# Walk-behind floor scrubber dryer

**Who and why**
- A rental firm hires floor cleaners by the day to shops, schools and workshops. Users get five minutes of instruction, and machines come back dirty and knocked about.
- 4,000 a year. A middle-priced product: cost counts, but so does a lost hire day.

**What it must do**
- Wet, scrub and dry a level indoor floor in one pass: 510 mm scrubbed by one disc brush, 850 mm dried.
- Hold 50 litres of clean and 50 litres of dirty water.
- Turn the brush with 26 N m, and press it down with 20 to 30 kg from full tank to empty, without adjustment.
- Run for up to 2.5 hours on a smooth floor, on 24 V and 1,100 W at most.
- Stop brush and water when the user lets go. One pull cuts all drives.
- Let the user change the brush and rinse the dirty tank without tools.
- Park with no machine weight on the brush.

**Limits**
- 120 kg with batteries, without water.
- 1,450 mm long, 1,150 mm high. With the squeegee taken off by hand, it passes a 700 mm doorway.
- A 300 N push on the handle; 50 kg of water in either tank.
- Water, detergent and grit everywhere. EN 60335-2-72 applies.

**Must fit**
- Two sealed 12 V, 80 Ah batteries, 260 x 168 x 211 mm, 23.5 kg each.
- Stock 510 mm brushes: 14 mm block, 34 mm bristles, 80 mm centre bore with 12 slots.
- The firm's chargers, with two-pole 50 A plugs.

**Maker**
- A floor-care factory with assembly, welding and machining. Suppliers cover castings, forgings, pressings, sheet metal, plastics of all kinds, rubber, profiles, coatings and electronics.

**Design reasoning**

**What has to be carried**

The water weighs 50 kg, or 490 N, and moves from one tank to the other during the job. The handle takes 300 N at 933 mm above the floor. I measure fore and aft from the main axle.

**1. Keep the brush loaded while the water moves**

- The brush head is fixed to the frame, with its centre 383 mm ahead of the axle. The machine rocks on its axle, so its balance presses the brush down. A separately sprung head would hold a steadier load, but it adds arms, a spring and a lift that a hire customer can bend or leave up.
- A band of 10 kg lets the water's centre move back by only 10 x 383 / 50 = 77 mm. Tanks one behind the other, 300 mm apart, would change the load by 50 x 300 / 383 = 39 kg. So the dirty tank lies on top of the clean one.
- The brush motor's tunnel takes up most of the clean tank's nose, and an alcove takes up the rear of the dirty tank. Both bring the water towards the axle.
- The batteries, 47 kg centred 97 mm ahead of the axle, add 47 x 97 / 383 = 12 kg to the brush. Over the axle they would add nothing.
- A steel bar of 0.7 kg ahead of the brush motor makes up for most of what the spine's foot, behind the axle, takes off the brush by being 4 mm thick instead of 2.28. I estimate 29.5 kg on the brush at the start and 18.6 kg at the end, still to be weighed.

**2. Push it, don't drive it**

Full, the machine weighs about 161 kg. At a rolling resistance of 2%, that is 161 x 9.81 x 0.02 = 32 N on a level floor, before the squeegee's drag. A traction motor would take current from a 1,100 W budget that brush and suction already fill.

**3. Let the tank be the body, and steel carry the push**

- The clean tank is HDPE with a 5 mm wall. It forms the body, so no full tube frame is needed.
- A 3.04 mm steel subframe below it carries axle, motor and deck. While scrubbing, each wheel carries up to (161 - 19) / 2 = 71 kg, 42 mm outside the frame's cheek: 697 N x 42 mm / 1,078 mm³ = 27 MPa in the 22.2 mm axle. Mild steel leaves room for kerbs.
- The handle stands on a 2.28 mm steel spine. Its push makes 300 x 0.726 = 218 N m at the battery floor. Threads in soft plastic shouldn't take that alone, so two 4 mm struts lead it to bolts 230 mm further forward: up to 950 N for the pair. These bolts pass through dry passages in the tank, on 80 mm steel spacers, so the plastic isn't squeezed.
- The tank's shrinkage scatters by about 1%. The rear bolts locate it; the front ones, 574 mm away, sit in slots with 5.7 mm of travel each way.

**4. Turn the brush and keep it flat**

- With 30 kg on the brush, friction of 0.3 and a mean radius of 0.2 m, scrubbing takes 294 x 0.3 x 0.2 = 18 N m. The bought 650 W gearmotor gives 26 N m at 180 rpm, which is 490 W at the shaft. Its 15:1 reducer asks 1.7 N m of the armature before losses.
- The machine pitches as bristles wear, so a rigid hub would scrub on one edge. A bronze gimbal ring lets the brush tilt 2.7 and 3 degrees. At the 60 N m peak its inner pins see 60 / (2 x 0.023) = 1,300 N each, or 26 MPa in shear.
- Three barbs hold the brush and six lugs drive it. A foot pedal pushes it off, with 27 mm of travel past first contact.
- The motor's output bearings must accept the 294 N thrust; the supplier has to confirm this.

**5. Dry wider than the brush, and survive door frames**

- The squeegee is a curved aluminium extrusion, 720 mm in radius, with natural rubber blades. It swings 30 degrees each way behind the axle and floats on links. Two small casters limit the blades' bend to 3 mm.
- Two hand screws hold the bar in open slots, so it can break away when it catches. The force depends on how hard they are tightened, and must be tried against the links and yoke.
- The lift lever has a 54 mm arm to the strap and about 126 mm to the grip. About 4 kg of squeegee needs 39 x 54 / 126 = 17 N. Raised, the strap pulls ahead of the pivot and holds the lever against the column.

**6. Keep dirty water out of the suction motor**

- A bought 400 W turbine, with a 300 W setting for smooth floors, hangs in the dirty tank's alcove. It draws through a standpipe that a floating ball shuts when the tank is full.
- Dirty water enters by its own riser and a debris basket, whose slots face away from the intake.
- The opening under the lid is 184 x 353 mm, enough for an arm and a hose.

**7. Park it and open it**

- A foot-operated roller folds down 132 mm ahead of the axle and ends 3.75 mm below the floor line. That lifts the brush's centre by 3.75 x 383 / 132 = 11 mm.
- The dirty tank tilts 70 degrees on a ratcheting stay to uncover the batteries. It must be drained first. A screw that needs a tool must stop customers tilting it full, and the stay must bear that load. The screw's place, and a ratchet and anchors that hold 50 kg of water, still have to be worked out.

**8. Stop safely**

- A bail under the handle works a switch in series with the brush relay, the motor controller's enable input and the water valve. Suction runs on and picks up what is left.
- The battery plug at the rear is the cut-off and the charging point. Full load is 1,100 / 24 = 46 A, against its 50 A.
- Fuses are 60 A at the battery, then 40, 25 and 3 A. The harness runs down the column and along the battery bay. Stretch hoses and slack leads follow the tilting tank.

**How the pieces are made at 4,000 a year**

- Tanks: rotational moulding, which gives a closed hollow body in one piece. It asks for large radii, and for blind pockets into which threaded inserts are set hot.
- Covers, deck, lid and handle: injection-moulded PP with draft. Bail, lift lever, yoke and wheel hubs: PA6-GF30, for stiffness.
- Frame, spine, tray and brackets: laser-cut and bent steel, with inside radii of one thickness. No press tools to pay for.
- Axle, post, hub boss and gimbal ring: turned.
- Pedal, roller hook and lifting hoop: bent from rod or wire.
- Blades and tyres: pressed rubber. Pipes: sawn HDPE. Ballast: sawn steel bar.
- Bought: motors, batteries, brush, casters, valves, stay, switches, hoses and fasteners.

**Assembly and service**

1. Fit the clean tank's inserts and necks.
2. Build the subframe with motor, valves and roller arm; bolt it under the tank.
3. Add deck, gimbal, brush, wheels, squeegee linkage and caster.
4. Fit tray and spine, and tie them through to the subframe. Add column and lift lever.
5. Strap in and wire the batteries.
6. Hinge on the finished dirty tank; fit its stay with the tank tilted.
7. Add handle, squeegee and battery plug.

The brush motor comes out downwards. The water filter's bowl unscrews from below.

**Check against the brief**

The lowered slope, the overflow and the batteries' new place asked for here, and the screw and the stronger stay under "Park it and open it", aren't in the model below yet; all of them hold up its release.

- Widths: met, 510 mm brush and 852 mm over the blades.
- Clean water: met, about 57 litres to the neck. Dirty water: missed narrowly; I estimate 49 litres before the air flow shuts the float. The slope under the tank's nose must drop into the free room above the batteries and gain 3 litres. Its shape still has to be worked out, as the nose swings forward when the tank tilts and must clear the battery bay's front edge; the 52 litres are then to be measured.
- Brush torque: met by the motor's rating; whether the tunnel sheds its 650 - 490 = 160 W of heat is to be tested. Brush load: missed at the end, 18.6 kg against 20. At 4 mm instead of 2.28, the spine's foot takes 1 kg more off the brush, and the ballast, 456 mm ahead of the axle, gives 0.7 x 456 / 383 = 0.8 kg back. The start is then at 29.5 kg, so more ballast can't close the gap. The lowered slope would bring 3 litres about 240 mm forward: 18.6 + 3 x 240 / 383 = 20.5 kg at the end; both loads are to be weighed. They are standing loads: a level push of 32 N, 833 mm above the axle, adds 32 x 833 / 383 = 70 N, or 7 kg. The start is then missed too, at about 37 kg, so the batteries' place must be worked out anew for a machine that is being pushed. Filled to the neck, the machine may also pass 30 kg. An overflow must end filling at 50 litres, at a height still to be found by filling a sample tank.
- 24 V and 1,100 W: met on ratings. Run time: not shown yet. With the turbine at 400 W, a smooth floor takes 27 A: 80 Ah is then 3.0 hours on paper, but about three quarters of that in a lead battery, 2.2 hours. A plain relay would only switch the turbine on and off, so it has a controller with a 300 W setting: 23 A gives 80 x 0.75 / 23 = 2.6 hours, if the battery yields its three quarters and the floor still dries. This counts on 10 N m at the brush; at the 18 N m above, 32 A would last 1.9 hours. The torque on a smooth floor must be measured, and a softer brush or a lower turbine setting chosen if it is higher. At full load it lasts little over an hour.
- Stop on release and one-pull cut-off: met in the circuit. EN 60335-2-72: to be tested.
- Brush change and rinsing without tools: provided; the push-off force is to be tested.
- Parking: met for machine weight, though a tilted brush edge can still touch. With a full tank and a 77 mm hook, the roller could need about 500 N of foot force. The hook therefore reaches 116 mm, and loops outward to clear the deck and the clean tank's flank: 500 x 77 / 116 = 332 N, or less if the user also pulls the handle down.
- Mass: I estimate about 111 kg against 120, not shown until a first machine is weighed. My own budget of 99 kg is exceeded.
- Size: met, about 1,290 mm long, 1,025 mm high and 595 mm wide without the squeegee, against 1,450, 1,150 and 700.
- Handle push and tank loads: to be tested. If the dirty tank's 490 N hung on its hinge alone, I estimate that a spine foot of 2.28 mm would yield from about 520 N. The tank also rests on the clean tank's rim. The foot is still 4 mm thick: 520 x 4 / 2.28 = 912 N.
- Batteries: met, the tray takes 264 x 170 mm. Brushes: met, the hub suits the 80 mm bore and 12 slots. Charger plug: two poles and 50 A, but the firm must still confirm the SB50 pattern. Wet and grit: to be tested. Price: not costed.

One trade-off and one hazard remain. The deck's front edge lies 668 mm ahead of the axle and 24 mm up, so it touches after 24 x 383 / 668 = 14 mm of bristle wear; the brush is changed then. Tipped back with 50 litres of dirty water, the machine barely returns by itself, and with more it may stay on its rear caster. The lowered slope will help it down and batteries further back would hinder it, but it must return even with the dirty tank filled to the lid, which is to be tried before release.

design.py (build123d, millimetres) builds the pieces and their assembly, and ends with product, the parts list, where each made piece names the folder of its shop programs. Its other words: bodies: what moves as one, the first standing still; joins: how the copies of a body hold; joints: a tree, each at 0 in the pose drawn; stops: copies that meet at the end of a range; loops: pins that close a linkage; couples: gears, screws, belts and cables; followers: pushed along until they touch; rolls: how it runs on the floor; springs: their two ends; cables: drawn only; order: each copy with the way it comes from, and how far; show: about six seconds of the product at work; along: threaded on before the wire is fixed; in_place: wound, tied or threaded where it sits; carries: the load of its use; yearly: how many are made in a year; spec: the ratings, loads, sizes and flows of such a product; turn: leaves its place by turning; drives: what moves each axis; tools: tool points with their payload; unit: two parts of one bought reducer or screw. Part 1 of 5:

FILE: design.py
"""Walk-behind scrubber dryer: 24 V, one 510 mm disc brush, two 50 litre tanks, 850 mm curved squeegee.

The nose points to -y, +x is the operator's left, and the main axle lies at y = 0.
"""
import math
from functools import cache

from build123d import *


# ---------------------------------------------------------------- tanks
TANK_WALL = 5
TANK_ROUND = 13
BELLY_Z, TAIL_Z, BAY_Z, SILL_Z, TOP_Z = 125, 178, 205, 412, 830
REAR_Y = 400  # the rear wall stands upright, and column, flow pod and hose holder are mouldings of their own, as the tanks leave two-part moulds
BAY_REAR_Y = 358

# Stations round the fresh tank, from the nose to the tail.
# Lower body: belly, inner foot, bottom edge, skirt line, lower edge of the band.
NOSE_LOW = [
    ((25, -442), (40, -472, 175), (50, -567, 175), (50, -574, 215), (48, -568, 348)),
    ((66, -442), (84, -472, 175), (114, -549, 175), (117, -556, 215), (112, -546, 352)),
    ((96, -441), (116, -471, 175), (147, -512, 175), (152, -516, 215), (146, -513, 351)),
    ((114, -439), (139, -467, 175), (170, -483, 175), (175, -486, 215), (170, -486, 349)),
    ((128, -432), (152, -457, 170), (186, -458, 171), (196, -453, 215), (191, -458, 347))]
LEFT_LOW = [
    ((136, -414), (164, -436, 132), (196, -443, 132), (205, -436, 196), (202, -436, 345)),
    ((142, -385), (176, -395, 131), (208, -402, 131), (220, -398, 180), (220, -398, 338)),
    ((146, -330), (182, -333, 130), (224, -335, 130), (236, -335, 178), (238, -335, 340)),
    ((148, -282), (184, -283, 129), (232, -284, 129), (245, -283, 177), (248, -280, 346)),
    ((148, -256), (184, -256, 128), (234, -256, 128), (248, -256, 176), (252, -258, 322)),
    ((148, -228), (180, -228, 126), (230, -230, 126), (251, -230, 182), (255, -236, 304)),
    ((146, -198), (178, -202, 127), (208, -204, 108), (254, -204, 194), (259, -169, 290)),
    ((146, -126), (178, -93, 127), (208, -120, 108), (254, -130, 194), (264, -107, 296))]
RIGHT_LOW = [
    ((136, -420), (162, -434, 137), (199, -444, 137), (207, -435, 222), (202, -436, 345)),
    ((174, -402), (192, -408, 136), (201, -414, 144), (210, -425, 228), (212, -421, 341)),
    ((181, -360), (189, -383, 284), (212, -388, 289), (216, -396, 302), (223, -383, 335)),
    ((182, -315), (187, -310, 288), (235, -308, 288), (245, -304, 301), (248, -278, 345)),
    ((181, -272), (187, -266, 216), (242, -266, 215), (250, -253, 224), (252, -255, 322)),
    ((172, -243), (190, -242, 143), (241, -246, 143), (249, -232, 176), (255, -231, 303)),
    ((148, -165), (180, -162, 143), (249, -160, 143), (254, -168, 176), (259, -159, 290)),
    ((148, -126), (180, -110, 128), (246, -120, 115), (257, -129, 175), (264, -107, 299))]
ARCH_LOW = [
    ((150, -80), (180, -65, 213), (252, -72, 211), (263, -85, 233), (266, -60, 301)),
    ((150, 70), (180, 74, 213), (257, 79, 211), (260, 85, 233), (268, 93, 303))]
LEFT_FOOT = [
    ((148, 105), (180, 118, 128), (238, 115, 116), (248, 126, 142), (267, 135, 303)),
    ((146, 135), (180, 171, 128), (238, 173, 116), (248, 180, 144), (267, 205, 303))]
RIGHT_FOOT = [
    ((148, 105), (180, 112, 128), (238, 117, 89), (245, 132, 105), (269, 138, 303)),
    ((146, 135), (180, 199, 128), (232, 203, 89), (243, 192, 111), (268, 210, 302))]
SIDE_LOW = [
    ((138, 160), (170, 221, 178), (244, 236, 178), (251, 236, 200), (267, 232, 304)),
    ((118, 168), (150, 214, 178), (241, 275, 178), (252, 275, 206), (264, 282, 324)),
    ((100, 168), (126, 210, 178), (236, 335, 178), (247, 345, 206), (259, 368, 323))]
LEFT_TAIL_LOW = [
    ((82, 168), (102, 204, 178), (212, 360, 178), (222, 376, 206), (231, 411, 323)),
    ((64, 168), (80, 200, 178), (186, 362, 178), (190, 379, 206), (194, 413, 323)),
    ((46, 168), (61, 198, 178), (166, 362, 178), (168, 379, 206), (170, 413, 323)),
    ((28, 168), (48, 189, 178), (146, 354, 178), (134, 384, 201), (124, 413, 323)),
    ((10, 168), (18, 192, 178), (74, 307, 178), (82, 320, 203), (92, 401, 305))]
RIGHT_TAIL_LOW = [
    ((82, 168), (106, 204, 178), (220, 360, 178), (229, 376, 206), (235, 411, 323)),
    ((64, 168), (89, 197, 178), (192, 355, 178), (193, 377, 206), (199, 411, 323)),
    ((46, 168), (67, 195, 178), (161, 338, 178), (164, 357, 205), (175, 378, 323)),
    ((28, 168), (43, 198, 178), (122, 318, 178), (128, 336, 206), (130, 371, 315)),
    ((10, 168), (12, 198, 178), (80, 302, 178), (82, 322, 206), (96, 401, 305))]
# Upper body: top of the band, shoulder, top edge, inner rim, (ridge behind the filling well,) foot of the battery bay, its floor.
UPPER = [
    ((44, -552, 378), (42, -530, 568), (36, -516, 592), (30, -368, 629), (28, -360, 686), (26, -322, 678), (24, -318, 480), (22, -312)),
    ((100, -527, 381), (92, -504, 573), (74, -500, 596), (88, -368, 629), (82, -360, 686), (72, -322, 678), (66, -318, 480), (60, -312)),
    ((128, -506, 385), (139, -429, 638), (125, -430, 659), (107, -383, 688), (110, -353, 699), (104, -321, 683), (102, -317, 480), (96, -312)),
    ((147, -484, 389), (182, -343, 690), (167, -346, 712), (139, -349, 708), (136, -332, 695), (137, -317, 665), (134, -314, 480), (128, -309)),
    ((157, -464, 393), (197, -302, 631), (198, -287, 649), (164, -281, 649), (160, -279, 470), (150, -276)),
    ((167, -444, 396), (213, -263, 586), (214, -245, 606), (180, -243, 604), (175, -241, 420), (148, -236)),
    ((200, -400, 366), (229, -228, 558), (230, -214, 581), (190, -212, 579), (182, -206, 340), (143, -200)),
    ((223, -342, 363), (234, -204, 542), (234, -191, 566), (194, -190, 565), (186, -172, 290), (143, -166)),
    ((243, -283, 361), (237, -180, 528), (235, -168, 555), (196, -168, 555), (187, -150, 270), (143, -146)),
    ((236, -162, 362), (233, -118, 498), (232, -112, 527), (194, -112, 527), (187, -108, 270), (143, -106)),
    ((238, -145, 337), (234, -78, 481), (233, -72, 509), (194, -72, 509), (187, -73, 270), (143, -73)),
    ((238, -113, 334), (234, -45, 486), (234, -42, 515), (194, -42, 516), (187, -42, 270), (143, -42)),
    ((239, -76, 329), (235, -14, 491), (235, -10, 520), (194, -10, 521), (187, -11, 270), (143, -11)),
    ((240, -40, 329), (236, 20, 496), (236, 21, 525), (195, 21, 526), (187, 21, 270), (143, 21)),
    ((243, 95, 331), (238, 108, 510), (238, 109, 539), (196, 109, 540), (187, 108, 270), (143, 100)),
    ((244, 135, 332), (239, 152, 517), (239, 152, 547), (196, 152, 547), (187, 152, 270), (143, 140)),
    ((245, 195, 333), (240, 202, 525), (240, 202, 555), (196, 202, 555), (187, 190, 270), (143, 180)),
    ((245, 225, 333), (240, 234, 530), (240, 234, 560), (196, 234, 560), (187, 220, 270), (156, 215)),
    ((244, 263, 363), (240, 277, 537), (237, 277, 566), (196, 270, 566), (194, 255, 500), (191, 245, 420), (187, 245, 270), (161, 245)),
    ((243, 345, 363), (240, 341, 547), (240, 340, 575), (200, 306, 571), (194, 285, 515), (191, 270, 440), (186, 275, 270), (161, 272)),
    ((236, 396, 362), (234, 402, 554), (229, 394, 584), (196, 335, 576), (193, 310, 530), (188, 290, 455), (186, 300, 270), (152, 298)),
    ((214, 406, 362), (201, 396, 553), (199, 392, 577), (189, 361, 577), (189, 329, 543), (190, 315, 470), (184, 321, 275), (131, 317))]
LEFT_TAIL_UPPER = [
    ((188, 400, 362), (191, 400, 390), (172, 400, 412), (172, 358, 412), (178, 350, 380), (178, 350, 345), (168, 352, 290), (100, 306)),
    ((126, 400, 362), (126, 400, 385), (126, 400, 412), (126, 358, 412), (120, 358, 300), (75, 294)),
    ((94, 400, 362), (94, 400, 385), (94, 400, 412), (94, 358, 412), (92, 358, 304), (50, 292))]
RIGHT_TAIL_UPPER = [
    ((178, 374, 362), (177, 374, 393), (178, 367, 412), (169, 340, 412), (179, 332, 380), (178, 332, 345), (167, 331, 290), (100, 308)),
    ((130, 369, 362), (131, 368, 385), (130, 368, 412), (126, 330, 412), (122, 330, 290), (75, 296)),
    ((98, 400, 362), (98, 400, 385), (98, 400, 412), (94, 358, 412), (92, 358, 304), (50, 292))]
SKIRT_STEP = 4  # the skirt lies back under the flank, from the nose to the filter cap and to the pedal's niche
LEFT_STEP, RIGHT_STEP = {0, 1, 2, 3, 4, 6, 7, 8, 9, 10}, {0, 1, 2, 3, 4}
# Stations at which each line is creased; elsewhere it flows.
BAND_CREASES, FLANK_CREASES = {1, 8, 10, 17, 18, 22, 23, 24}, {1, 3, 5, 6, 8, 9, 10, 17, 18, 21, 22, 23, 24}

SEAM_Y, SEAM_Z, SEAM_RISE = -73, 511, 0.16
FLOOR_SLOPE = math.degrees(math.atan(SEAM_RISE))
TANK_BACK_Y = 335
# Lines round the recovery tank, each from the front to the rear: floor (x, y), lower and upper edge of the
# side panel's bevel, lower and upper edge of the shoulder, top of the grip lip, top face (x, y).
# The first two points of each line are the edge of the raised band on the nose.
RECOVERY_FLOOR = [(51, -70), (63, -70), (88, -70), (150, -70), (224, -70), (237, -22), (238, 50), (239, 170), (239, 300), (231, 400), (134, 406), (122, 335)]
RECOVERY_LINES = [
    [(51, -200, 574), (63, -200, 574), (88, -200, 574), (150, -200, 574), (232, -199, 575), (236, -160, 605), (238, -13, 630), (241, 160, 655), (241, 292, 672), (222, 392, 672), (134, 398, 672), (122, 335, 672)],
    [(51, -243, 607), (63, -243, 607), (88, -243, 607), (145, -243, 606), (216, -243, 607), (216, -195, 637), (224, -13, 669), (228, 160, 697), (225, 335, 721), (214, 385, 724), (134, 390, 724), (122, 335, 724)],
    [(51, -322, 692), (63, -322, 692), (86, -322, 692), (130, -322, 692), (184, -321, 692), (203, -190, 744), (215, -13, 763), (218, 160, 777), (217, 325, 785), (200, 364, 784), (134, 368, 784), (122, 335, 784)],
    [(51, -398, 705), (63, -393, 705), (84, -389, 706), (122, -375, 710), (169, -344, 724), (183, -196, 766), (197, -13, 785), (200, 160, 799), (200, 311, 807), (186, 352, 802), (134, 356, 803), (120, 335, 803)],
    [(51, -396, 738), (63, -391, 734), (82, -386, 735), (114, -368, 738), (152, -326, 747), (170, -190, 793), (181, -13, 805), (184, 160, 812), (182, 302, 815), (172, 344, 816), (134, 347, 815), (112, 335, 810)]]
RECOVERY_TOP = [(51, -236), (63, -235), (78, -228), (100, -211), (131, -174), (152, -116), (158, -13), (160, 160), (162, 296), (158, 335), (130, 335), (99, 335)]
WELL = Plane((0, -440, 611), x_dir=(1, 0, 0), z_dir=(0, -1, 4))  # floor of the filling well
WELL_BACK = Plane((-60, -364, 657.5), x_dir=(1, 0, 0), z_dir=(0, -57, 8))
FRONT = Plane((0, -541, 473), x_dir=(1, 0, 0), z_dir=(0, -95, 11))
FILTER = Plane((231, -161, 151), x_dir=(0, 1, 0), z_dir=(43, 0, -23))
GAUGE = Plane((-250, 176, 197), x_dir=(0, -1, 0), z_dir=(-15, 0, -2))
FLOOR = Plane((0, SEAM_Y, SEAM_Z), x_dir=(1, 0, 0), z_dir=(0, -SEAM_RISE, 1))  # underside of the recovery tank
RAILS = [Plane((s * 221, 266, 752), x_dir=(0, s, 0), z_dir=(s * 8, 0, 1)) for s in (1, -1)]
FRESH_PLAQUES = [((256.4, -142, 224), (14, -0.3, -1)), ((259, 271, 271), (18, 1, -2)), ((-252.6, -216, 229), (-20, -1.4, -1))]
SHOULDER_PLAQUES = [((163.8, -137, 807.9), (19, -3, 16)), ((175, 240, 819.5), (7, 0, 10))]
FILL_D, FILL_BORE, FILL_HOLE, FILTER_D, PORT_D, GAUGE_SPAN, GAUGE_HOLE = 100, 78, 83, 44, 18, 160, 12
MANHOLE, MANHOLE_R = (-100, 100, -140, 232), 40
COLLAR_Z, COLLAR_LIP = 254, 8  # foot of the manhole's collar over the tank's floor, and what is left of its bottom
ALCOVE, ALCOVE_H = (-182, 138, 96, 368), 100  # in the underside, for turbine and stay; it brings the dirty water's centre over the axle
ROOF = FLOOR.offset(ALCOVE_H)
FLOOR_RIBS = [((-190, 190, -182, -146), 0), ((-200, 200, 16, 52), 0), ((-96, 96, 290, 368), ALCOVE_H)]  # hollow, against the vacuum: in the slope to the nose, the floor and the alcove's roof
FLOOR_RIB_H = 32
POCKETS, POCKET_L, POCKET_TIP = {8: 13, 6: 11}, 12.5, 2.5  # blind pockets for the inserts: diameter by thread, depth and radius at the end
INSERT_L = POCKET_L - POCKET_TIP
PIPE_WALL = 3
EXHAUST, EXHAUST_D, EXHAUST_Z = (-116, 258), 38, (TAIL_Z - 8, BAY_Z + 30)
BAY_DRAIN = (-EXHAUST[0], EXHAUST[1])
PASSAGE_D, EXHAUST_BORE, PASSAGE_WAIST, PASSAGE_DRAFT = 24, 44, BAY_Z - 9, 2  # cores that meet in the mould form the passages through the floor
# The motor's tunnel takes up most of the nose, so that the tank is full at about 57 litres and its water lies near the axle; it is open to the battery bay
TUNNEL_HALF, TUNNEL_STEP, TUNNEL_REAR, TUNNEL_TOP, CHIN_Z = 116, 4, -312, 572, 175
TUNNEL_FOOT, TUNNEL_ROOF = [(88, -524), (TUNNEL_HALF, -478), (TUNNEL_HALF, -436)], [(56, -496), (92, -458), (TUNNEL_HALF, -428)]
EARS_X, EAR_T, LID_PIVOT = (138, -92), 32, (288, 858)

UP, DOWN, LEFT, RIGHT, AHEAD, ASTERN = (0, 0, 1), (0, 0, -1), (1, 0, 0), (-1, 0, 0), (0, -1, 0), (0, 1, 0)
SIDES = (1, -1)
CUT, KEEP = Mode.SUBTRACT, Mode.INTERSECT


def polar(r, angle, x=0, y=0):
    return x + r * math.cos(math.radians(angle)), y + r * math.sin(math.radians(angle))


# ---------------------------------------------------------------- chassis
FRAME_T, FRAME_HALF, FRAME_FRONT, FRAME_REAR = 3.04, 172, -470, 296
FRAME_Z = BELLY_Z - FRAME_T
BALLAST, BALLAST_AT = (145, 20, 30), (0, -456)  # ahead of the motor, against the weight of the spine's foot behind the axle
TONGUE_HALF, TONGUE_Y, TONGUE_ANGLE = 50, 182, 60
WHEEL_D, WHEEL_W, WHEEL_X, RIM_D, TREADS = 200, 60, 187, 164, 40
AXLE_Z, AXLE_D, AXLE_BAR, AXLE_HALF = WHEEL_D / 2, 20, 22.225, 245.5  # seats for 6004 bearings
POST_Y, POST_D, POST_SPIGOT, CASTER_H, CASTER_D, CASTER_TRAIL = 250, 25.4, 16, 111, 63, 30
CASTER_Z = 25 + CASTER_D / 2  # the machine tips back 5 degrees onto it, and the deck then clears a dropped brush by 12
BELLY_BOLTS = [(s * 112, y) for y in (-282, -55) for s in SIDES]
TIE_BOLTS = [(s * 104, 126) for s in SIDES]  # through the tank, from the subframe to the foot of the spine
TONGUE_BOLTS = [(s * x, POST_Y + y) for x, y in ((38, 31), (34, -25)) for s in SIDES]
TANK_DATUM, TANK_SCATTER = (0, TONGUE_BOLTS[0][1]), 0.01  # the rear bolts locate the tank; slots at the others take up the scatter of its shrinkage
OUTLET, OUTLET_D, STRAINER_D = (-20, -82), 26, 20
VALVE, LINE_FILTER, SOLENOID, CABLE_HOLE = (74, 50), (74, 112), (-70, 62), (88, -345)
VALVE_LEVER, VALVE_LEVER_Z, FLOW_TURN = 18, -40.5, 90
CABLE_STOP = (24, VALVE[1] + 16, FRAME_Z + VALVE_LEVER_Z)  # where the flow cable's sheath ends, in line with the middle of the lever's swing
ROLLER_PIVOT, ROLLER_ARM, ROLLER_D, ROLLER_SHAFT, ROLLER_TURN = (-108, 72), 56, 50, 15.875, 115
ROLLER_ENDS, ROLLER_TIP, HOOK_X = (-301, 179), (10, 6), -289
FORK_X = 100  # clear of the bristles
STOP_PIN_D, STOP_PIN_ANGLE, STOP_SPACER, CATCH_T, ROLLER_SLIDE = 8, 121, 8, 6.35, 7
STOP_SCREWS = [polar(24, a, *ROLLER_PIVOT) for a in (STOP_PIN_ANGLE + 26, STOP_PIN_ANGLE - ROLLER_TURN - 26)]

# ---------------------------------------------------------------- brush head
BRUSH, BRUSH_D, DECK_D, DECK_WALL, DECK_LOW, DECK_REAR = (-42, -383), 510, 570, 3.5, 24, -138
BRISTLE_H, DISC_D, DISC_T, DISC_TOP = 34, 480, 14, 70
MOTOR_D, MOTOR_SEAT, MOTOR_FLANGE, MOTOR_FLANGE_T = 114, 118, 126, 10
MOTOR_BOLTS = [(BRUSH[0] + a * 52, BRUSH[1] + b * 52) for a in SIDES for b in SIDES]
AIR_SLOT, BAFFLE_Z, BAFFLE_T = (34, 66, -432, -334), 262, 10  # the motor's air leaves through subframe and deck
DECK_BOLTS = [(-124, -440), (92, -444), (-150, -215), (150, -215)]
NOZZLE = (BRUSH[0], BRUSH[1] + 100)
PLINTH = [(48, -564, 150), (114, -548, 6), (127, -533, 6), (118, -522, 3), (160, -468, 3), (177, -470, 6), (192, -452, 6), (202, -421, 4), (192, -417, 1), (207, -375, 200), (228, -250, 20), (166, -212, 12), (166, -90, 4),
          (-244, -90, 4), (-240, -240, 60), (-212, -385, 200), (-192, -452, 6), (-177, -470, 6), (-160, -468, 3), (-118, -522, 3), (-127, -533, 6), (-114, -548, 6), (-48, -564, 150)]
DECK_TAIL, DECK_TAIL_TOP, TAIL_ENDS = (150, 192, -236, -90), 84, [(-103, 44), (-120, 56)]  # the left tail, and the lower rear corners of both
DECK_PANEL = Plane((-240.3, -203, 122), x_dir=(4, -150, 0), z_dir=(-150, -4, 1.6))
PEDAL, PEDAL_Z, PEDAL_TIP, PEDAL_PUSH, PEDAL_SKEW, WIRE_D = (-184, -336), 218, 58, 27, 10, 9.525
PEDAL_STROKE = PEDAL_TIP - BRISTLE_H - DISC_T

# ---------------------------------------------------------------- console
HANDLE_TILT = 47
HANDLE = Plane((0, 535, 933), x_dir=(1, 0, 0), z_dir=(0, *polar(1, 90 - HANDLE_TILT)))
LOOP = [(104, -117, 110), (175, -70, 70), (185, 48, 80), (130, 122, 70)]
LOOP_WINDOW = [(104, -78, 10), (144, -51, 34), (151, 37, 44), (122, 84, 12), (104, 84, 7)]
TOP_WINDOW = (-54, 54, -82, -56)
LOOP_HALF, LOOP_WALL, ARCH_R, ARCH_RISE, PANEL_Z = 13, 2.5, 480, 8, 9
LAP_H, LAP_PLAY = 2.4, 0.15  # a tongue of the lower shell stands behind the seam
LOOP_SCREWS = [(s * x, y) for x, y in ((78, -53), (110, 104), (45, 109)) for s in SIDES]
COLUMN_HALF, COLUMN_WALL, COLUMN_TOP, COLUMN_DRAFT, CUP_FLOOR = 107, 3.5, -91, 0.6, -134
SPINE_T, SPINE_HALF, FOOT_T = 2.28, 101.8, 4
WEB_FRONT = BAY_REAR_Y - SPINE_T - FOOT_T  # the foot's web lies on the spine's
HANDLE_BOLTS = [(-24, -111), (26, -111)]
HANDLE_SLEEVE = (12, 8.3, 4.5)  # in the column's wall, so that the bolts clamp only metal
COLUMN_SCREWS = [(382, 505), (382, 560)]
SPINE_BOLTS = [(s * x, 384) for x in (16, 48) for s in SIDES]
FOOT_HALF, FOOT_Z, FUSE_BOLTS = 92, (324, 562), [(s * 34, 476) for s in SIDES]
COVER_SCREWS, COVER_FLOOR = [(s * 40, -124) for s in SIDES], -45
RELAYS, MINUS_Z = [(-48, 505), (48, 505)], 532  # the turbine's controller, which has a relay's outline, and the brush motor's relay
RELAY_SCREWS = [(x + s * 28, z) for x, z in RELAYS for s in SIDES]
CONTROLLER, CONTROLLER_Z = (80, 70, 22), 660
CONTROLLER_SCREWS = [(s * (CONTROLLER[0] / 2 + 9), CONTROLLER_Z) for s in SIDES]
TANK_PIVOT, BOSS_R, BOSS_HALF, BOSS_BOLTS = (384, 828), 36, 60, [(s * 34, 794) for s in SIDES]
BAIL_PIVOT, BAIL_TURN, BAIL_FLOOR = (87, -36), 2.5, -25
DIAL_Y, DISPLAY, SWITCH_AT, BAIL_SPRING = 50, (8, 48, -20, -4), (0, -100), (30, -100)
SWITCH_Z, BAIL_PADS, SPRING_SEAT = -12, -24.2, 6
BOARD, BOARD_Z, BOARD_HOLES = (110, 84), -24, [(s * 49, 26 + y) for y in (-36, 36) for s in SIDES]
SOCKETS = {"supply": (46, 3), "outputs": (46, 32), "bail": (-46, 8), "mode": (-46, 36), "display": (24, -10)}  # no two have as many pins
LEVER_PIVOT, LEVER_TURN, LEVER_LEGS, LEVER_LUGS, STRAP_PIN = (465, 606), 140, (-88, -30), (-68, -10), (460, 660)
POD = Plane((-192, 448, 543), x_dir=(-1, 0, 0), z_dir=(0, *polar(1, 30)))
PLUG_X, PLUG_Y, PLUG_Z = 42, 410, 506

# ---------------------------------------------------------------- recovery tank fittings
TURBINE, RISER, DRAIN = (40, 297), (-62, 300), (146, 56)  # the first two in the alcove's roof, the drain in the floor
TURBINE_BOLTS = [polar(84, a, *TURBINE) for a in (30, 150, 270)]
STANDPIPE_D, RISER_D, STANDPIPE_L, RISER_L, HOOD_GRIP = 50, 38, 165, 145, 14
HOLDER_BOLTS = [(76, 808), (94, 808)]
RAIL_SCREW = 24
HOSE_TOP = Plane((164, 378, 838), x_dir=(1, 0, 0), z_dir=(0, *polar(1, 116)))
BATTERY, BATTERY_Y = (260, 168, 211), (-181, -13)  # BCI group 24; they stand forward to load the brush
TRAY_T, TRAY_HALF, TRAY_REAR = 1.52, 134, 187  # the tray takes batteries to 264 x 170
PACK_ENDS = [y - s * BATTERY[1] / 2 for y, s in zip(BATTERY_Y, SIDES)]
PACK_PLAY, ANCHOR_BOLT, ANCHOR_EAR, ANCHOR_T = 2, 24, 10, 3  # from each end of the pack
STRAP_BOLTS = [y - s * ANCHOR_BOLT for y, s in zip(PACK_ENDS, SIDES)]
STOP_X, STOP_W, STOP_H = 68, 76, 32  # angles on the tray, at both ends of the pack
STAY_EYE = (294, -24)  # under the alcove's roof
STAY_FOOT, STAY_HEAD = (110, 231), tuple(ROOF.from_local_coords((0, *STAY_EYE)))[1:]  # eyes of the tank's stay, whose line passes the hinge at 129 or more
STAY_BOLTS = [(-108, STAY_EYE[0] + s * 16) for s in SIDES]
BATTERY_Z = BAY_Z + TRAY_T

# ---------------------------------------------------------------- squeegee
BAR_R, BAR_Y, BAR_ANGLE, BAR_TOP, BAR_LIFT, SUCTION_W = 720, 432, 28.4, 72, 30, 850
BLADE_U, BLADE_T, BLADE_H, BLADE_RIBS = 17, 4, 44, 63
BAR_SECTION = [(13, 72), (25, 50), (25, 32), (19.3, 32), (19.3, 39.7), (21.3, 39.7), (21.3, 44.3), (12.7, 44.3), (12.7, 39.7),
               (14.7, 39.7), (14.7, 32), (9.5, 32), (9.5, 48), (19.5, 50), (12, 64)]
DEFLECTOR_ANGLE, HOLDER_ANGLE, WING_ANGLE, DEFLECTOR_D, SPIGOT_D = 26.5, 15.5, 4, 122, 27
SUPPORT_U, SUPPORT_D, SUPPORT_H, SUPPORT_TRAIL, SUPPORT_ARM_Z = 66, 40, 52, 16, 74
BLADE_BEND = 3  # the blades bend so far before the casters carry the bar; the casters' stems set it
LINK_Y, LINK_Z, LINK_L, LINK_RISE, LINK_HALF, LINK_T = 276, (124, 152), 96, 10, 30, 6.35
LINK_END = polar(LINK_L, LINK_RISE)
CARRIER_T, PLATE_T, PLATE_Z = 3.04, 6.35, BAR_LIFT + BAR_TOP
CARRIER_Z = PLATE_Z + PLATE_T
HOOP = (398, 127, 246)  # y, foot, top


# ================================================================ shaping aids
def unit(v):
    return v / v.length


def facing(ring):
    """The normal of a closed polygon, by the right-hand rule."""
    return unit(sum((a.cross(b) for a, b in zip(ring, ring[1:] + ring[:1])), Vector()))


def inset(ring, by):
    """A flat polygon with all its sides moved inward."""
    ring = [Vector(p) for p in ring]
    up = facing(ring)
    sides = [up.cross(unit(b - a)) for a, b in zip(ring[-1:] + ring, ring + ring[:1])]
    return [p + (a + b) * (by / (1 + a.dot(b))) for p, a, b in zip(ring, sides, sides[1:])]


def blended(points, reaches, closed):
    """Control points of a chain of parabolas that runs along a polygon and rounds each corner over its reach."""
    def toward(k, j):
        side = points[j] - points[k]
        return points[k] + side * min(reaches[k] / side.length, max(0.46, 0.92 - reaches[j] / side.length))

    out, last = [], len(points) - 1
    for k in range(last + 1) if closed else range(1, last):
        p = points[k]
        a, b = (points[j] if not closed and j in (0, last) else toward(k, j) for j in (k - 1, (k + 1) % (last + 1)))
        out += [(out[-1] + a) / 2, a, p, b] if out else [a, p, b]
    return out + [(out[-1] + out[0]) / 2, out[0]] if closed else out


def skin(rings, rounds, corners, wall=0.0):
    """Faces of a moulded body through its styling lines, the two flat end faces last.

    rings: closed lines of equally many points, counter-clockwise about the way in which they follow each other.
    rounds: how far the blend along each line reaches. corners: the same at the points, one number or a list for each line.
    wall: moves the whole surface inward, or outward if negative."""
    rings = [[Vector(p) for p in ring] for ring in rings]
    corners = corners if isinstance(corners, list) else [corners] * len(rings)
    corners = [c if isinstance(c, list) else [c] * len(rings[0]) for c in (corners[0], *corners, corners[-1])]
    rings = [inset(rings[0], rounds[0]), *rings, inset(rings[-1], rounds[-1])]
    across = lambda change, net: [list(row) for row in zip(*(change(list(column)) for column in zip(*net)))]
    along = lambda change, net: [change(row) for row in net]
    net = across(lambda column: blended(column, [0, *rounds, 0], False), [blended(r, c, True) for r, c in zip(rings, corners)])
    if wall:
        on = lambda c: [(c[k - 1] + p * 2 + c[k + 1]) / 4 if k % 2 else p for k, p in enumerate(c)]
        off = lambda c: [p * 2 - (c[k - 1] + c[k + 1]) / 2 if k % 2 else p for k, p in enumerate(c)]
        run = along(lambda c: [b - a for a, b in zip([c[-2], *c], [*c[1:], c[1]])], across(on, net))
        rise = across(lambda c: [b - a for a, b in zip([c[0], *c], [*c[1:], c[-1]])], along(on, net))
        net = [[p - unit(u.cross(v)) * wall for p, u, v in zip(*rows)] for rows in zip(along(on, across(on, net)), run, rise)]
        net = along(off, across(off, net))
    spans = range(0, len(net[0]) - 1, 2)
    sides = [Face.make_bezier_surface([row[k:k + 3] for row in net[j:j + 3]]) for j in range(0, len(net) - 1, 2) for k in spans]
    return sides + [Face(Wire([Edge.make_bezier(*row[k:k + 3]) for k in spans])) for row in (net[0], net[-1])]


def sculpt(rings, rounds, corners, wall=0.0):
    return Solid(Shell(skin(rings, rounds, corners, wall)))


def both(left, right=None):
    """A closed line from its left half, front to rear, and its right half if that differs."""
    return [*left, *((-x, *rest) for x, *rest in reversed(right or left))]


def level(outline, z):
    return [(x, y, z) for x, y, *_ in outline]


def creased(count, at, crisp, soft):
    half = [crisp if k in at else soft for k in range(count)]
    return half + half[::-1]


def oblong(x0, x1, y0, y1, grow=0):
    return [(x0 - grow, y0 - grow), (x1 + grow, y0 - grow), (x1 + grow, y1 + grow), (x0 - grow, y1 + grow)]


def outline(points, r=0, shrink=0, z=0):
    """A polygon with rounded corners, moved inward by shrink; a third number at a point is its own radius."""
    corners = [p + Vector(0, 0, z) for p in inset([p[:2] for p in points], shrink)]
    up, arcs = facing(corners), []
    for k, p in enumerate(corners):
        a, b = unit(corners[k - 1] - p), unit(corners[(k + 1) % len(corners)] - p)
        radius, half = points[k][2] if len(points[k]) > 2 else r, math.acos(a.dot(b)) / 2
        radius = radius and max(radius - math.copysign(1, b.cross(a).dot(up)) * shrink, 0.5)
        reach = radius / math.tan(half)
        arcs.append((p + a * reach, p + unit(a + b) * (radius / math.sin(half) - radius), p + b * reach) if radius else (p,))
    edges = []
    for arc, following in zip(arcs, arcs[1:] + arcs[:1]):
        edges += [Edge.make_three_point_arc(*arc)] if len(arc) > 1 else []
        edges += [Edge.make_line(arc[-1], following[0])] if (arc[-1] - following[0]).length > 1e-5 else []
    return Wire(edges)


def prism(points, z0, z1, r=0, draft=0, shrink=0, at=Plane.XY):
    """An outline drawn from z0 to z1, narrowing on its way by the draft angle."""
    start = outline(points, r, shrink, z0)
    if not draft:
        return at * Solid.extrude(Face(start), (0, 0, z1 - z0))
    return at * Solid.make_loft([start, outline(points, r, shrink + abs(z1 - z0) * math.tan(math.radians(draft)), z1)], True)


def block(x0, x1, y0, y1, z0, z1, r=0, draft=0, at=Plane.XY):
    return prism(oblong(min(x0, x1), max(x0, x1), min(y0, y1), max(y0, y1)), z0, z1, r, draft, at=at)


def turned(profile, r=0, angle=360):
    """A profile of (radius, z) revolved about z."""
    return Solid.revolve(Plane.XZ * Face(outline(profile, r)), angle, Axis.Z)


def rod(d, z0, z1, x=0, y=0, draft=0, at=Plane.XY):
    end = d / 2 - abs(z1 - z0) * math.tan(math.radians(draft))
    return at * (Pos(x, y) * turned([(0, z0), (d / 2, z0), (end, z1), (0, z1)]))


def tube(outside, bore, z0, z1):
    return turned([(bore / 2, z0), (outside / 2, z0), (outside / 2, z1), (bore / 2, z1)])


def bead(a, b, d):
    """A round rib from a to b."""
    way = Vector(b) - Vector(a)
    return Plane(a, z_dir=way) * turned([(0, 0), (d / 2, 0, 0.45 * d), (d / 2, way.length, 0.45 * d), (0, way.length)])


def plaque(at, normal, half):
    """A raised square for a pictogram."""
    return prism(oblong(-half, half, -half, half), -3, 0.5, 4, 35, at=Plane(at, x_dir=Vector(UP).cross(Vector(normal)), z_dir=normal))


def ring_of(shape, count, start=0):
    return [Rot(0, 0, start + 360 * k / count) * shape for k in range(count)]


def spot(plane, x=0, y=0, z=0):
    return tuple(plane.from_local_coords((x, y, z)))


def hole(at, along, d, depth, tapped=False, sunk=0):
    """A drilled hole; sunk is the diameter of its countersink."""
    return {"at": tuple(Vector(at)), "along": tuple(unit(Vector(along))), "d": d, "depth": depth, "tapped": tapped, "sunk": sunk}


def bores(holes):
    plain = lambda h: rod(h["d"], -2, h["depth"])
    sunk = lambda h: turned([(0, -2), (h["sunk"] / 2 + 2, -2), (h["d"] / 2, (h["sunk"] - h["d"]) / 2), (h["d"] / 2, h["depth"]), (0, h["depth"])])
    return [Plane(h["at"], z_dir=h["along"]) * (sunk if h["sunk"] else plain)(h) for h in holes]


def insert_pockets(places, d, wall=0, flare=1.2):
    """The blind pockets in a tank, or with a wall the closed bosses that grow over them."""
    r, top = POCKETS[d] / 2 + wall, POCKET_L + 0.95 * wall
    foot = [(r + flare + 1, wall - 1), (r, wall + flare)] if wall else [(r, -1)]
    return [Plane(at, z_dir=along) * turned([(0, wall - 1), *foot, (r, top, POCKET_TIP + 0.9 * wall), (0, top)]) for at, along in places]


def seat(at, along):
    """The place of a screw or pin whose head bears at a point and whose shank goes along."""
    return Plane(at, z_dir=-Vector(along)).location


def hollow(outer, room, opening):
    """The wall between two bodies, joined round an opening that lies on a flat face of the outer one."""
    centre, normal, faces, rims = Face(opening).center(), Face(opening).normal_at(), [], []
    for body in (outer, room):
        flat = min(body.faces().filter_by(GeomType.PLANE), key=lambda f: f.distance_to(centre))
        rims.append(opening.moved(Pos(normal * normal.dot(flat.center() - centre))))
        faces += [f for f in body.faces() if not f.is_same(flat)] + flat.cut(Face(rims[-1])).faces()
    lift = Face(rims[1]).center() - Face(rims[0]).center()
    return Solid(Shell(faces + [Face.extrude(edge, lift) for edge in rims[0].edges()]))


def moulding(part, tolerance=0.05):
    """A large free-form moulding, with a modelling tolerance that suits its size."""
    for vertex in part.vertices():
        vertex.wrapped.TShape().UpdateTolerance(tolerance)
    return part


# ================================================================ tanks
def fresh_lines():
    """Styling lines of the fresh tank, from its belly up the flanks and down into the battery bay."""
    def side(low, upper, stepped):
        rows = []
        for k, ((belly, foot, edge, skirt, band), (*flank, bay, floor)) in enumerate(zip(low, upper)):
            rim, skirt = Vector(flank[3]), Vector(skirt)
            ridge = flank[4:] or [tuple(rim + (Vector(bay) - rim) * share) for share in (0.25, 0.55)]
            rise, inward = unit(Vector(band) - skirt), unit(Vector(*belly, skirt.Z) - skirt)
            step = (skirt - rise * 5 + inward * SKIRT_STEP, skirt + rise * 3) if k in stepped else (skirt, skirt + rise * 16)
            rows.append([(*belly, BELLY_Z), foot, edge, *map(tuple, step), band, *flank[:4], *ridge, bay, (*floor, BAY_Z)])
        return zip(*rows)
    left = side(NOSE_LOW + LEFT_LOW + ARCH_LOW + LEFT_FOOT + SIDE_LOW + LEFT_TAIL_LOW, UPPER + LEFT_TAIL_UPPER, LEFT_STEP)
    right = side(NOSE_LOW + RIGHT_LOW + ARCH_LOW + RIGHT_FOOT + SIDE_LOW + RIGHT_TAIL_LOW, UPPER + RIGHT_TAIL_UPPER, RIGHT_STEP)
    rings = [both(a, b) for a, b in zip(left, right)]
    count, r = len(rings[0]) // 2, TANK_ROUND
    band, flank = creased(count, BAND_CREASES, 10, 40), creased(count, FLANK_CREASES, 11, 40)
    return rings, [15, 16, 15, 7, 4, 5, 5, 8, 14, 15, 15, 15, 20, r], [16, 18, 15, 15, 15, band, flank, flank, 14, 14, 16, 16, 20, 16]


def fresh_tunnel(wall=0):
    """Its mouth follows the underside from the chin down to the belly; above the bay's floor its sides and roof flare out into the bay."""
    half, rear, top, bend = TUNNEL_HALF, TUNNEL_REAR, TUNNEL_TOP, TUNNEL_REAR - 18
    plan = both([*TUNNEL_FOOT, (half, rear - 24), (half, rear)])
    under = [CHIN_Z, CHIN_Z + 5, BELLY_Z + 9, BELLY_Z, BELLY_Z]
    mouth = lambda grow, rise: [(p.X, p.Y, z + rise) for p, z in zip(inset(plan, -grow), under + under[::-1])]
    flared = lambda side, x, y, reach=30: both([*((min(u, x), v) for u, v in side), (x, y), (x + 0.6 * reach, y + reach)])
    roofed = lambda line: [(x, y, top + max(0, y - bend)) for x, y in line]
    roof = [flared(TUNNEL_ROOF, half - 2 * TUNNEL_STEP, bend), flared([(x - 12, y + 16) for x, y in TUNNEL_ROOF], half - 24, bend, 25),
            both([(10, bend), (26, bend), (44, bend), (66, bend + 7), (70, bend + 21)])]
    lines = [level(mouth(22, 0), 80), mouth(22, -9), mouth(0.5, 6), level(plan, BAY_Z - 7), level(flared(TUNNEL_FOOT, half - TUNNEL_STEP, rear - 8), BAY_Z + 12), *map(roofed, roof)]
    return sculpt(lines, [8, 4, 7, 5, 5, 11, 3, 6], [24, 24, 13, 13, 14, 10, 8, 10], -wall)

def passages(wall=0):
    """Moulded through the water room, for the tie bolts, the exhaust and the bay's drain; they also prop the bay's floor."""
    def passage(at, d, foot):
        r = d / 2 + wall
        low = r + (PASSAGE_WAIST - foot) * math.tan(math.radians(PASSAGE_DRAFT))
        flare, bottom, top = 6 - 0.6 * wall, foot + wall, BAY_Z - wall
        return Pos(*at) * turned([(0, bottom - 1), (low + flare + 1, bottom - 1), (low, bottom + flare, 7 - wall), (r, PASSAGE_WAIST), (r + 0.1, top - flare, 7 - wall), (r + flare + 1, top + 1), (0, top + 1)])
    return [*(passage(at, PASSAGE_D, BELLY_Z) for at in TIE_BOLTS), passage(EXHAUST, EXHAUST_BORE, TAIL_Z), passage(BAY_DRAIN, PASSAGE_D, TAIL_Z)]


def fresh_body(wall=0):
    """The fresh tank's outside, or with a wall its water room. It is filled until the water shows in the neck, a seventh over the rated 50 litres."""
    shield = [(-40, -36), (40, -36), (56, 91), (-56, 91)]
    recess = [[spot(FRONT, p.X, p.Y, z) for p in inset(shield, by)] for by, z in ((6, -5), (-16, 9), (-16, 40))]
    badge = [[spot(FRONT, p.X, p.Y, z) for p in inset([(-33, 4), (33, 4), (40, 77), (-40, 77)], by)] for by, z in ((-12, -34), (-12, -14), (1, 1))]
    groove = [[spot(GAUGE, x, y, z) for x, y in oblong(-9, 9, -GAUGE_SPAN / 2 - 10, GAUGE_SPAN / 2 + 10, grow)] for grow, z in ((2, 0.9), (18, 17), (18, 40))]
    stem_groove = [[(PEDAL[0] + x, y, z) for y, z in oblong(PEDAL[1] - 9, PEDAL[1] + 9, 90, PEDAL_Z + 8, grow)] for grow, x in ((22, -22), (22, -11), (0, 13))]
    finger_notch = [level(oblong(-half, half, -392, -296), z) for half, z in ((26, 673), (62, 703))]
    with BuildPart() as tank:
        add(sculpt(*fresh_lines(), wall))
        add([fresh_tunnel(wall), sculpt(recess, [3, 3, 8], 22, -wall), sculpt(groove, [2, 3, 8], 9, -wall), sculpt(finger_notch, [5, 8], 10, -wall),
             sculpt(stem_groove, [5, 3, 3], 8, -wall), *insert_pockets(FLOOR_INSERTS, 8, wall, 1.8), *insert_pockets(SPINE_INSERTS, 8, wall), *passages(wall)], mode=CUT, clean=False)
        add(sculpt(badge, [8, 3, 8], 18, wall), clean=False)
    return tank.solid()


# All threads are inserts in blind pockets, so the wall stays closed; they are set hot instead of moulded in
FLOOR_INSERTS = [*(((x, y, BELLY_Z), UP) for x, y in BELLY_BOLTS), *(((x, y, TAIL_Z), UP) for x, y in TONGUE_BOLTS), *(((0, y, BAY_Z), DOWN) for y in STRAP_BOLTS)]
SPINE_INSERTS = [((x, BAY_REAR_Y, z), ASTERN) for x, z in SPINE_BOLTS]
FRESH_INSERTS = FLOOR_INSERTS + SPINE_INSERTS
FRESH_HOLES = [hole((*OUTLET, BELLY_Z), UP, OUTLET_D, 14), hole(FILTER.origin, -FILTER.z_dir, FILTER_D, 20), hole(WELL.origin, -WELL.z_dir, FILL_HOLE, 8),
               hole(WELL_BACK.origin, -WELL_BACK.z_dir, PORT_D, 12), *(hole(spot(GAUGE, 0, s * GAUGE_SPAN / 2, 4), -GAUGE.z_dir, GAUGE_HOLE, 14) for s in SIDES)]


def fresh_ribs():
    """Three ribs on each side of the skirt, and the plaques."""
    return [bead((s * x, y, 186), (s * (x + 1.2), y - 1, 207), 4) for x, y in ((130, -532), (157, -500), (177.5, -472)) for s in SIDES] + [plaque(*at, 17) for at in FRESH_PLAQUES]


def make_fresh_tank():
    with BuildPart() as tank:
        add(hollow(fresh_body(), fresh_body(TANK_WALL), Wire.make_circle(OUTLET_D / 2, Plane((*OUTLET, BELLY_Z)))), clean=False)
        add(fresh_ribs(), clean=False)
        add(bores(FRESH_HOLES[1:]), mode=CUT, clean=False)
    return moulding(tank.part)


def seam_z(y):
    return SEAM_Z + (y - SEAM_Y) * SEAM_RISE


def recovery_lines():
    rings = [both([(x, y, seam_z(y)) for x, y in RECOVERY_FLOOR]), *map(both, RECOVERY_LINES), both(level(RECOVERY_TOP, TOP_Z))]
    count, r = len(RECOVERY_TOP), TANK_ROUND
    band = creased(count, {0, 1}, 4, 45)
    low, lip = (list(map(min, band, creased(count, at, r, 45))) for at in ({4, 8, 10, 11}, {2, 10, 11}))
    return rings, [r, 5, 5, 6, 10, 10, r], [low, low, low, low, lip, lip, lip]


def underside_z(y):
    """The recovery tank's floor, and ahead of it the slope that climbs to the nose."""
    (_, foot), (_, top, z) = RECOVERY_FLOOR[0], RECOVERY_LINES[0][0]
    return seam_z(y) if y > foot else z + (seam_z(foot) - z) * (y - top) / (foot - top)


def floor_hollow(plan, base, high, wall=0):
    """A rib or alcove in the underside; the water runs round its ends to the drain."""
    steps = ((18, -30), (18, -9), (0, 6), (-3, high))
    return sculpt([[(x, y, underside_z(y) + (base + z) / FLOOR.z_dir.Z) for x, y in oblong(*plan, grow)] for grow, z in steps], [8, 4, 7, 7], [26, 26, 16, 13], -wall)


def manhole_well(wall=0):
    """A well in the top. Its bottom is routed out, and its wall stays as a collar that keeps the gasket's seat flat."""
    foot = lambda y: seam_z(y) + COLLAR_Z / FLOOR.z_dir.Z
    lines = [[(x, y, foot(y)) for x, y in oblong(*MANHOLE, -2)[:2] + oblong(*MANHOLE, -0.3)[2:]],
             *(level(oblong(*MANHOLE, grow), TOP_Z + z) for grow, z in ((0, -3), (12, 7), (12, 20)))]
    return sculpt(lines, [4, 3, 3, 5], [44, 46, 54, 54], -wall)


def recovery_body(wall=0):
    """The recovery tank's outside with the lid's ears and the finger recess, or with a wall its water room."""
    y = LID_PIVOT[0]
    ears = [sculpt([level(oblong(x - EAR_T / 2, x + EAR_T / 2, y - half, y + half, grow), z)
                    for half, grow, z in ((29, 4, 795), (29, 10, 824), (29, 0, 834), (26, -0.5, 868), (15, -1, 885))], [8, 3, 4, 9, 12], 13, wall) for x in EARS_X]
    recess = [level(oblong(-half, half, front, rear), z) for half, front, rear, z in ((42, -320, -252, 799), (92, -330, -238, 855))]
    with BuildPart() as tank:
        add(sculpt(*recovery_lines(), wall))
        add([manhole_well(wall), floor_hollow(ALCOVE, 0, ALCOVE_H, wall), *(floor_hollow(*rib, FLOOR_RIB_H, wall) for rib in FLOOR_RIBS),
             *insert_pockets(RECOVERY_INSERTS, 6, wall)], mode=CUT, clean=False)
        add(ears, clean=False)
        add(sculpt(recess, [8, 8], 14, -wall), mode=CUT, clean=False)
    return tank.solid()


RECOVERY_INSERTS = [(spot(ROOF, x, y), tuple(FLOOR.z_dir)) for x, y in TURBINE_BOLTS + STAY_BOLTS]
BOSS_NUTS = [((x, TANK_BACK_Y, z), AHEAD) for x, z in BOSS_BOLTS]
RECOVERY_NUTS = [*(((x, TANK_BACK_Y, z), AHEAD) for x, z in HOLDER_BOLTS), *((spot(rail, s * RAIL_SCREW), tuple(-rail.z_dir)) for rail in RAILS for s in SIDES)]
RECOVERY_HOLES = [*(hole(spot(face, *at), FLOOR.z_dir, d, 22) for face, at, d in ((FLOOR, DRAIN, RISER_D), (ROOF, RISER, RISER_D), (ROOF, TURBINE, STANDPIPE_D))),
                  *(hole(at, along, 11, 10, sunk=14) for at, along in BOSS_NUTS), *(hole(at, along, 9, 10, sunk=12) for at, along in RECOVERY_NUTS),
                  *(hole((x + s * EAR_T / 2, *LID_PIVOT), (-s, 0, 0), 8, EAR_T + 4) for x, s in zip(EARS_X, SIDES))]
# The manhole is cut square to the floor, on which the tank stands for trimming; the front lip is wider, where the collar leans over it.
MANHOLE_Y, MANHOLE_HALF = sum(MANHOLE[2:]) / 2, (MANHOLE[3] - MANHOLE[2]) / 2 / FLOOR.z_dir.Z
MANHOLE_PLANE = Plane((0, MANHOLE_Y, seam_z(MANHOLE_Y) + (COLLAR_Z - TANK_WALL / 2) / FLOOR.z_dir.Z), LEFT, FLOOR.z_dir)
MANHOLE_CUT = oblong(*MANHOLE[:2], COLLAR_LIP - MANHOLE_HALF, MANHOLE_HALF, -COLLAR_LIP)


def recovery_ribs():
    """Three grip ribs on the nose, and the plaques on both shoulders."""
    return [*(bead((x, -396.6, 712), (x, -395.4, 731), 4.5) for x in (-30, 0, 30)), *(plaque((s * x, y, z), (s * u, v, w), 13) for (x, y, z), (u, v, w) in SHOULDER_PLAQUES for s in SIDES)]


def make_recovery_tank():
    """Drawn standing on its floor, which slopes to the drain in the machine."""
    shell = hollow(recovery_body(), recovery_body(TANK_WALL), Wire.make_circle(RISER_D / 2, FLOOR.shift_origin(RECOVERY_HOLES[0]["at"])))
    with BuildPart() as tank:
        with Locations(Rot(-FLOOR_SLOPE, 0, 0)):
            add(shell, clean=False)
            add(recovery_ribs(), clean=False)
            add([*bores(RECOVERY_HOLES[1:]), prism(MANHOLE_CUT, -8, 8, MANHOLE_R, at=MANHOLE_PLANE)], mode=CUT, clean=False)
    return moulding(tank.part)


# ================================================================ sheet and wire
def sheet_section(line, t):
    """The section of a sheet that lies to the right of a line, bent with an inside radius of one thickness."""
    points = [Vector(p) for p in line]
    ways = [unit(b - a) for a, b in zip(points, points[1:])]
    near, far = [], []
    for p, a, b in zip(points, ways[:1] + ways, ways + ways[-1:]):
        q, turn = p + (a + b).cross(Vector(UP)) * (t / (1 + a.dot(b))), a.cross(b).Z
        radii = (0, 0) if abs(turn) < 1e-6 else (t, 2 * t) if turn > 0 else (2 * t, t)
        near.append((p.X, p.Y, radii[0]))
        far.append((q.X, q.Y, radii[1]))
    return near + far[::-1]


def bent(d, start, heading, toward, moves):
    """Round wire as the bender forms it: ("FEED", length), ("TURN", angle), ("BEND", angle, radius)."""
    at, way, side, edges = Vector(start), Vector(heading), Vector(toward), []
    for move, amount, *radius in moves:
        if move == "FEED":
            edges.append(Edge.make_line(at, at := at + way * amount))
        elif move == "TURN":
            side = side.rotate(Axis((0, 0, 0), way), amount)
        else:
            centre, axis = at + side * radius[0], Axis((0, 0, 0), way.cross(side))
            edges.append(Edge.make_three_point_arc(*(centre - side.rotate(axis, amount * k / 2) * radius[0] for k in range(3))))
            at, way, side = edges[-1] @ 1, way.rotate(axis, amount), side.rotate(axis, amount)
    return Solid.sweep(Face(Wire.make_circle(d / 2, Plane(start, z_dir=heading))), Wire(edges))


def across(d, x0, x1, y=0, z=0):
    """A round bar along x."""
    return rod(d, x0, x1, y, z, at=Plane.YZ)


def fore_aft(d, y0, y1, x=0, z=0):
    return rod(d, -y0, -y1, x, z, at=Plane.XZ)


def tank_slot(at, z0, z1, datum=TANK_DATUM, plane=Plane.XY):
    """A slot for an M8 bolt into the tank: it points at the datum, and is the longer the farther it lies from it."""
    way = Vector(at) - Vector(datum)
    half = 4.5 + round(TANK_SCATTER * way.length, 1)
    return plane * (Pos(*at) * Rot(0, 0, math.degrees(math.atan2(way.Y, way.X))) * block(-half, half, -4.5, 4.5, z0, z1, 4.5))


# ================================================================ chassis
FLANGE_Y = (-139, 140)
VALVE_STUDS = [(x, y + s * 20) for x, y in (VALVE, SOLENOID, LINE_FILTER) for s in SIDES]


def make_subframe():
    """Carries axle, brush motor and deck; its tongue rises to the caster's post."""
    t, out = FRAME_T, FRAME_HALF + FRAME_T
    edge, root = FRAME_HALF - t, FLANGE_Y[1] + 14
    plan = both([(136, FRAME_FRONT, 16), (136, -290, 20), (edge - 4, -232, 20), (edge - 4, FLANGE_Y[0], 0), (edge, FLANGE_Y[0], 0), (edge, FLANGE_Y[1], 0),
                 (TONGUE_HALF, FLANGE_Y[1], 10), (TONGUE_HALF, root, 0)])
    rise = (TAIL_Z - BELLY_Z) / math.tan(math.radians(TONGUE_ANGLE))
    tongue = [(root, BELLY_Z), (TONGUE_Y, BELLY_Z), (TONGUE_Y + rise, TAIL_Z), (FRAME_REAR, TAIL_Z)]
    cheek = [(FLANGE_Y[0], 130, 0), (FLANGE_Y[0], 72, 6), (-124, 52, 8), (-80, 52, 10), (-50, 78, 20), (30, 78, 20), (FLANGE_Y[1], 100, 6), (FLANGE_Y[1], 130, 0)]
    with BuildPart() as frame:
        add(prism(sheet_section([(-out, 50), (-out, BELLY_Z), (out, BELLY_Z), (out, 50)], t), -FLANGE_Y[1], -FLANGE_Y[0], at=Plane.XZ))
        add(prism(cheek, -200, 200, at=Plane.YZ), mode=KEEP)
        add([prism(plan, FRAME_Z, BELLY_Z), prism(sheet_section(tongue, t), -TONGUE_HALF, TONGUE_HALF, at=Plane.YZ)])
        with BuildSketch(Plane.XY.offset(FRAME_Z - 1)):
            for places, d in (([*TONGUE_BOLTS[:2], *TIE_BOLTS, *MOTOR_BOLTS], 9), (DECK_BOLTS, 6), ([BRUSH], MOTOR_SEAT), ([OUTLET], 34), ([(0, POST_Y)], POST_SPIGOT + 0.3),
                              (VALVE_STUDS, 5), ([CABLE_HOLE], 16), ([NOZZLE], 12)):
                with Locations(*places):
                    Circle(d / 2)
        extrude(amount=70, mode=CUT)
        add([across(AXLE_BAR + 0.3, -200, 200, 0, AXLE_Z), across(ROLLER_SHAFT + 0.3, -200, 200, *ROLLER_PIVOT),
             *(across(8.3, -200, -160, *at) for at in STOP_SCREWS), block(*AIR_SLOT, FRAME_Z - 1, BELLY_Z + 1, 12),
             *(tank_slot(at, FRAME_Z - 1, TAIL_Z + 1) for at in BELLY_BOLTS + TONGUE_BOLTS[2:])], mode=CUT)
    return frame.part


def make_battery_tray():
    """The tie bolts hold it fore and aft, and the strap's anchors hold it down."""
    half, front, nose = TRAY_HALF, PACK_ENDS[0], STOP_X + STOP_W / 2 + 6
    with BuildPart() as tray:
        add(prism(sheet_section([(half, BAY_Z + 40), (half, BAY_Z), (-half, BAY_Z), (-half, BAY_Z + 40)], TRAY_T), -TRAY_REAR, -front, at=Plane.XZ))
        add(block(-nose, nose, STRAP_BOLTS[0] - ANCHOR_EAR + 1, 0, BAY_Z, BATTERY_Z, 6))
        add([across(6.3, -140, -120, *STAY_FOOT), *(tank_slot((0, y), BAY_Z, BATTERY_Z) for y in STRAP_BOLTS),
             block(-4.5, 4.5, STRAP_BOLTS[0] - ANCHOR_EAR, STRAP_BOLTS[0], BAY_Z, BATTERY_Z)], mode=CUT)
        with Locations(*((*at, BATTERY_Z) for at in TIE_BOLTS)):
            Hole(4.5)
    return tray.part


def make_battery_stop():
    """An angle welded onto the tray; the pack bears on its back at y = 0."""
    with BuildPart() as stop:
        add(prism(sheet_section([(22, 0), (0, 0), (0, STOP_H)], FRAME_T), -STOP_W / 2, STOP_W / 2, at=Plane.YZ))
    return stop.part


def make_ballast():
    """A bar welded onto the subframe, which helps to load the brush."""
    length, width, high = BALLAST
    with BuildPart() as bar:
        add(block(-length / 2, length / 2, -width / 2, width / 2, 0, high))
    return bar.part


def make_cable_bracket():
    """Welded under the subframe; it holds the flow cable's sheath before the metering valve."""
    with BuildPart() as bracket:
        add(prism(sheet_section([(-20, 0), (0, 0), (0, VALVE_LEVER_Z - 9)], FRAME_T), -8, 8, at=Plane.XZ))
        add(across(6.4, -5, 1, 0, VALVE_LEVER_Z), mode=CUT)
    return bracket.part


AXLE_SHOULDER = WHEEL_X + 2


def make_axle():
    half = [(AXLE_BAR / 2, AXLE_SHOULDER), (AXLE_D / 2 - 0.01, AXLE_SHOULDER), (AXLE_D / 2 - 0.01, AXLE_HALF - 1), (AXLE_D / 2 - 1.01, AXLE_HALF), (0, AXLE_HALF)]
    with BuildPart() as axle:
        add(turned([(r, -z) for r, z in reversed(half)] + half))
    return axle.part


POST_L, POST_STUB = TAIL_Z - FRAME_T - CASTER_H, 2.5
POST_THREAD = hole((0, 0, 0), UP, 12, 30, True)


def make_post():
    """Takes the caster's stem, and is the pivot of the squeegee's yoke."""
    with BuildPart() as post:
        with BuildSketch(Plane.XZ):
            Polygon((0, 0), (POST_D / 2 - 1, 0), (POST_D / 2, 1), (POST_D / 2, POST_L), (POST_SPIGOT / 2, POST_L), (POST_SPIGOT / 2, POST_L + POST_STUB - 0.5),
                    (POST_SPIGOT / 2 - 0.5, POST_L + POST_STUB), (0, POST_L + POST_STUB), align=None)
        revolve(axis=Axis.Z)
        add(bores([POST_THREAD]), mode=CUT)
    return post.part


BEARING_SEATS, BEARING_BORE, BEARING_SHOULDER = (2, 38), 41.91, 38  # 6004 bearings, pressed in to a shoulder of 38.8 at most
BEARING_HOLES = [hole((0, 0, 0), UP, BEARING_BORE, BEARING_SEATS[0] + 12), hole((0, 0, 52), DOWN, BEARING_BORE, 52 - BEARING_SEATS[1])]


def make_wheel_hub(drilled=True):
    """Dished outward and ribbed inside, with two seats for 6004 bearings."""
    r, w = RIM_D / 2, WHEEL_W
    with BuildPart() as hub:
        add(turned([(20.6, 0), (23.6, 0), (24, 38, 1), (r - 3.4, 38, 1), (r - 3, 0), (r - 0.4, 0), (r, 38), (r - 0.3, w), (r - 2.4, w, 1), (r - 2.6, 50), (r - 3.4, 49), (r - 3.6, 41, 1),
                    (24, 41, 1), (23.8, 52, 1.2), (20.6, 52), (20.4, 38), (BEARING_SHOULDER / 2, 38), (BEARING_SHOULDER / 2 + 0.25, 14), (20.4, 14)]))
        add(ring_of(block(23, r - 1.5, -1.2, 1.2, 39, 12, draft=0.6), 8))
        add(turned([(64, 40), (67, 40), (66.5, 43, 0.9), (64.5, 43, 0.9)]))
        if drilled:
            add(bores(BEARING_HOLES), mode=CUT)
    return hub.part


def make_tyre():
    """Two rows of tread grooves, half a pitch apart."""
    r, big, w = RIM_D / 2, WHEEL_D / 2, WHEEL_W
    with BuildPart() as tyre:
        add(turned([(r - 0.4, 0), (big - 1.5, 0, 3), (big, w / 2), (big - 1.5, w, 3), (r - 0.3, w), (r, 38)]))
        groove = [(big - 3, -1), (big + 1, -2.2), (big + 1, 2.2), (big - 3, 1)]
        add(ring_of(prism(groove, -1, w / 2 - 1, draft=0.6), TREADS) + ring_of(prism(groove, w + 1, w / 2 + 1, draft=0.6), TREADS, 180 / TREADS), mode=CUT)
    return tyre.part


FORK_HALF, FORK_T, SLEEVE_D, SLEEVE_WALL = 34, 3.04, 22.225, 3
STOP_PIN_X, LIMIT_PIN_X = STOP_PIN_D / 2 - FRAME_HALF, -FRAME_HALF - FRAME_T - ROLLER_SLIDE - 2.5
ROLLER_SPRING_X, HOOK_ANGLE = FRAME_HALF - 25, 12
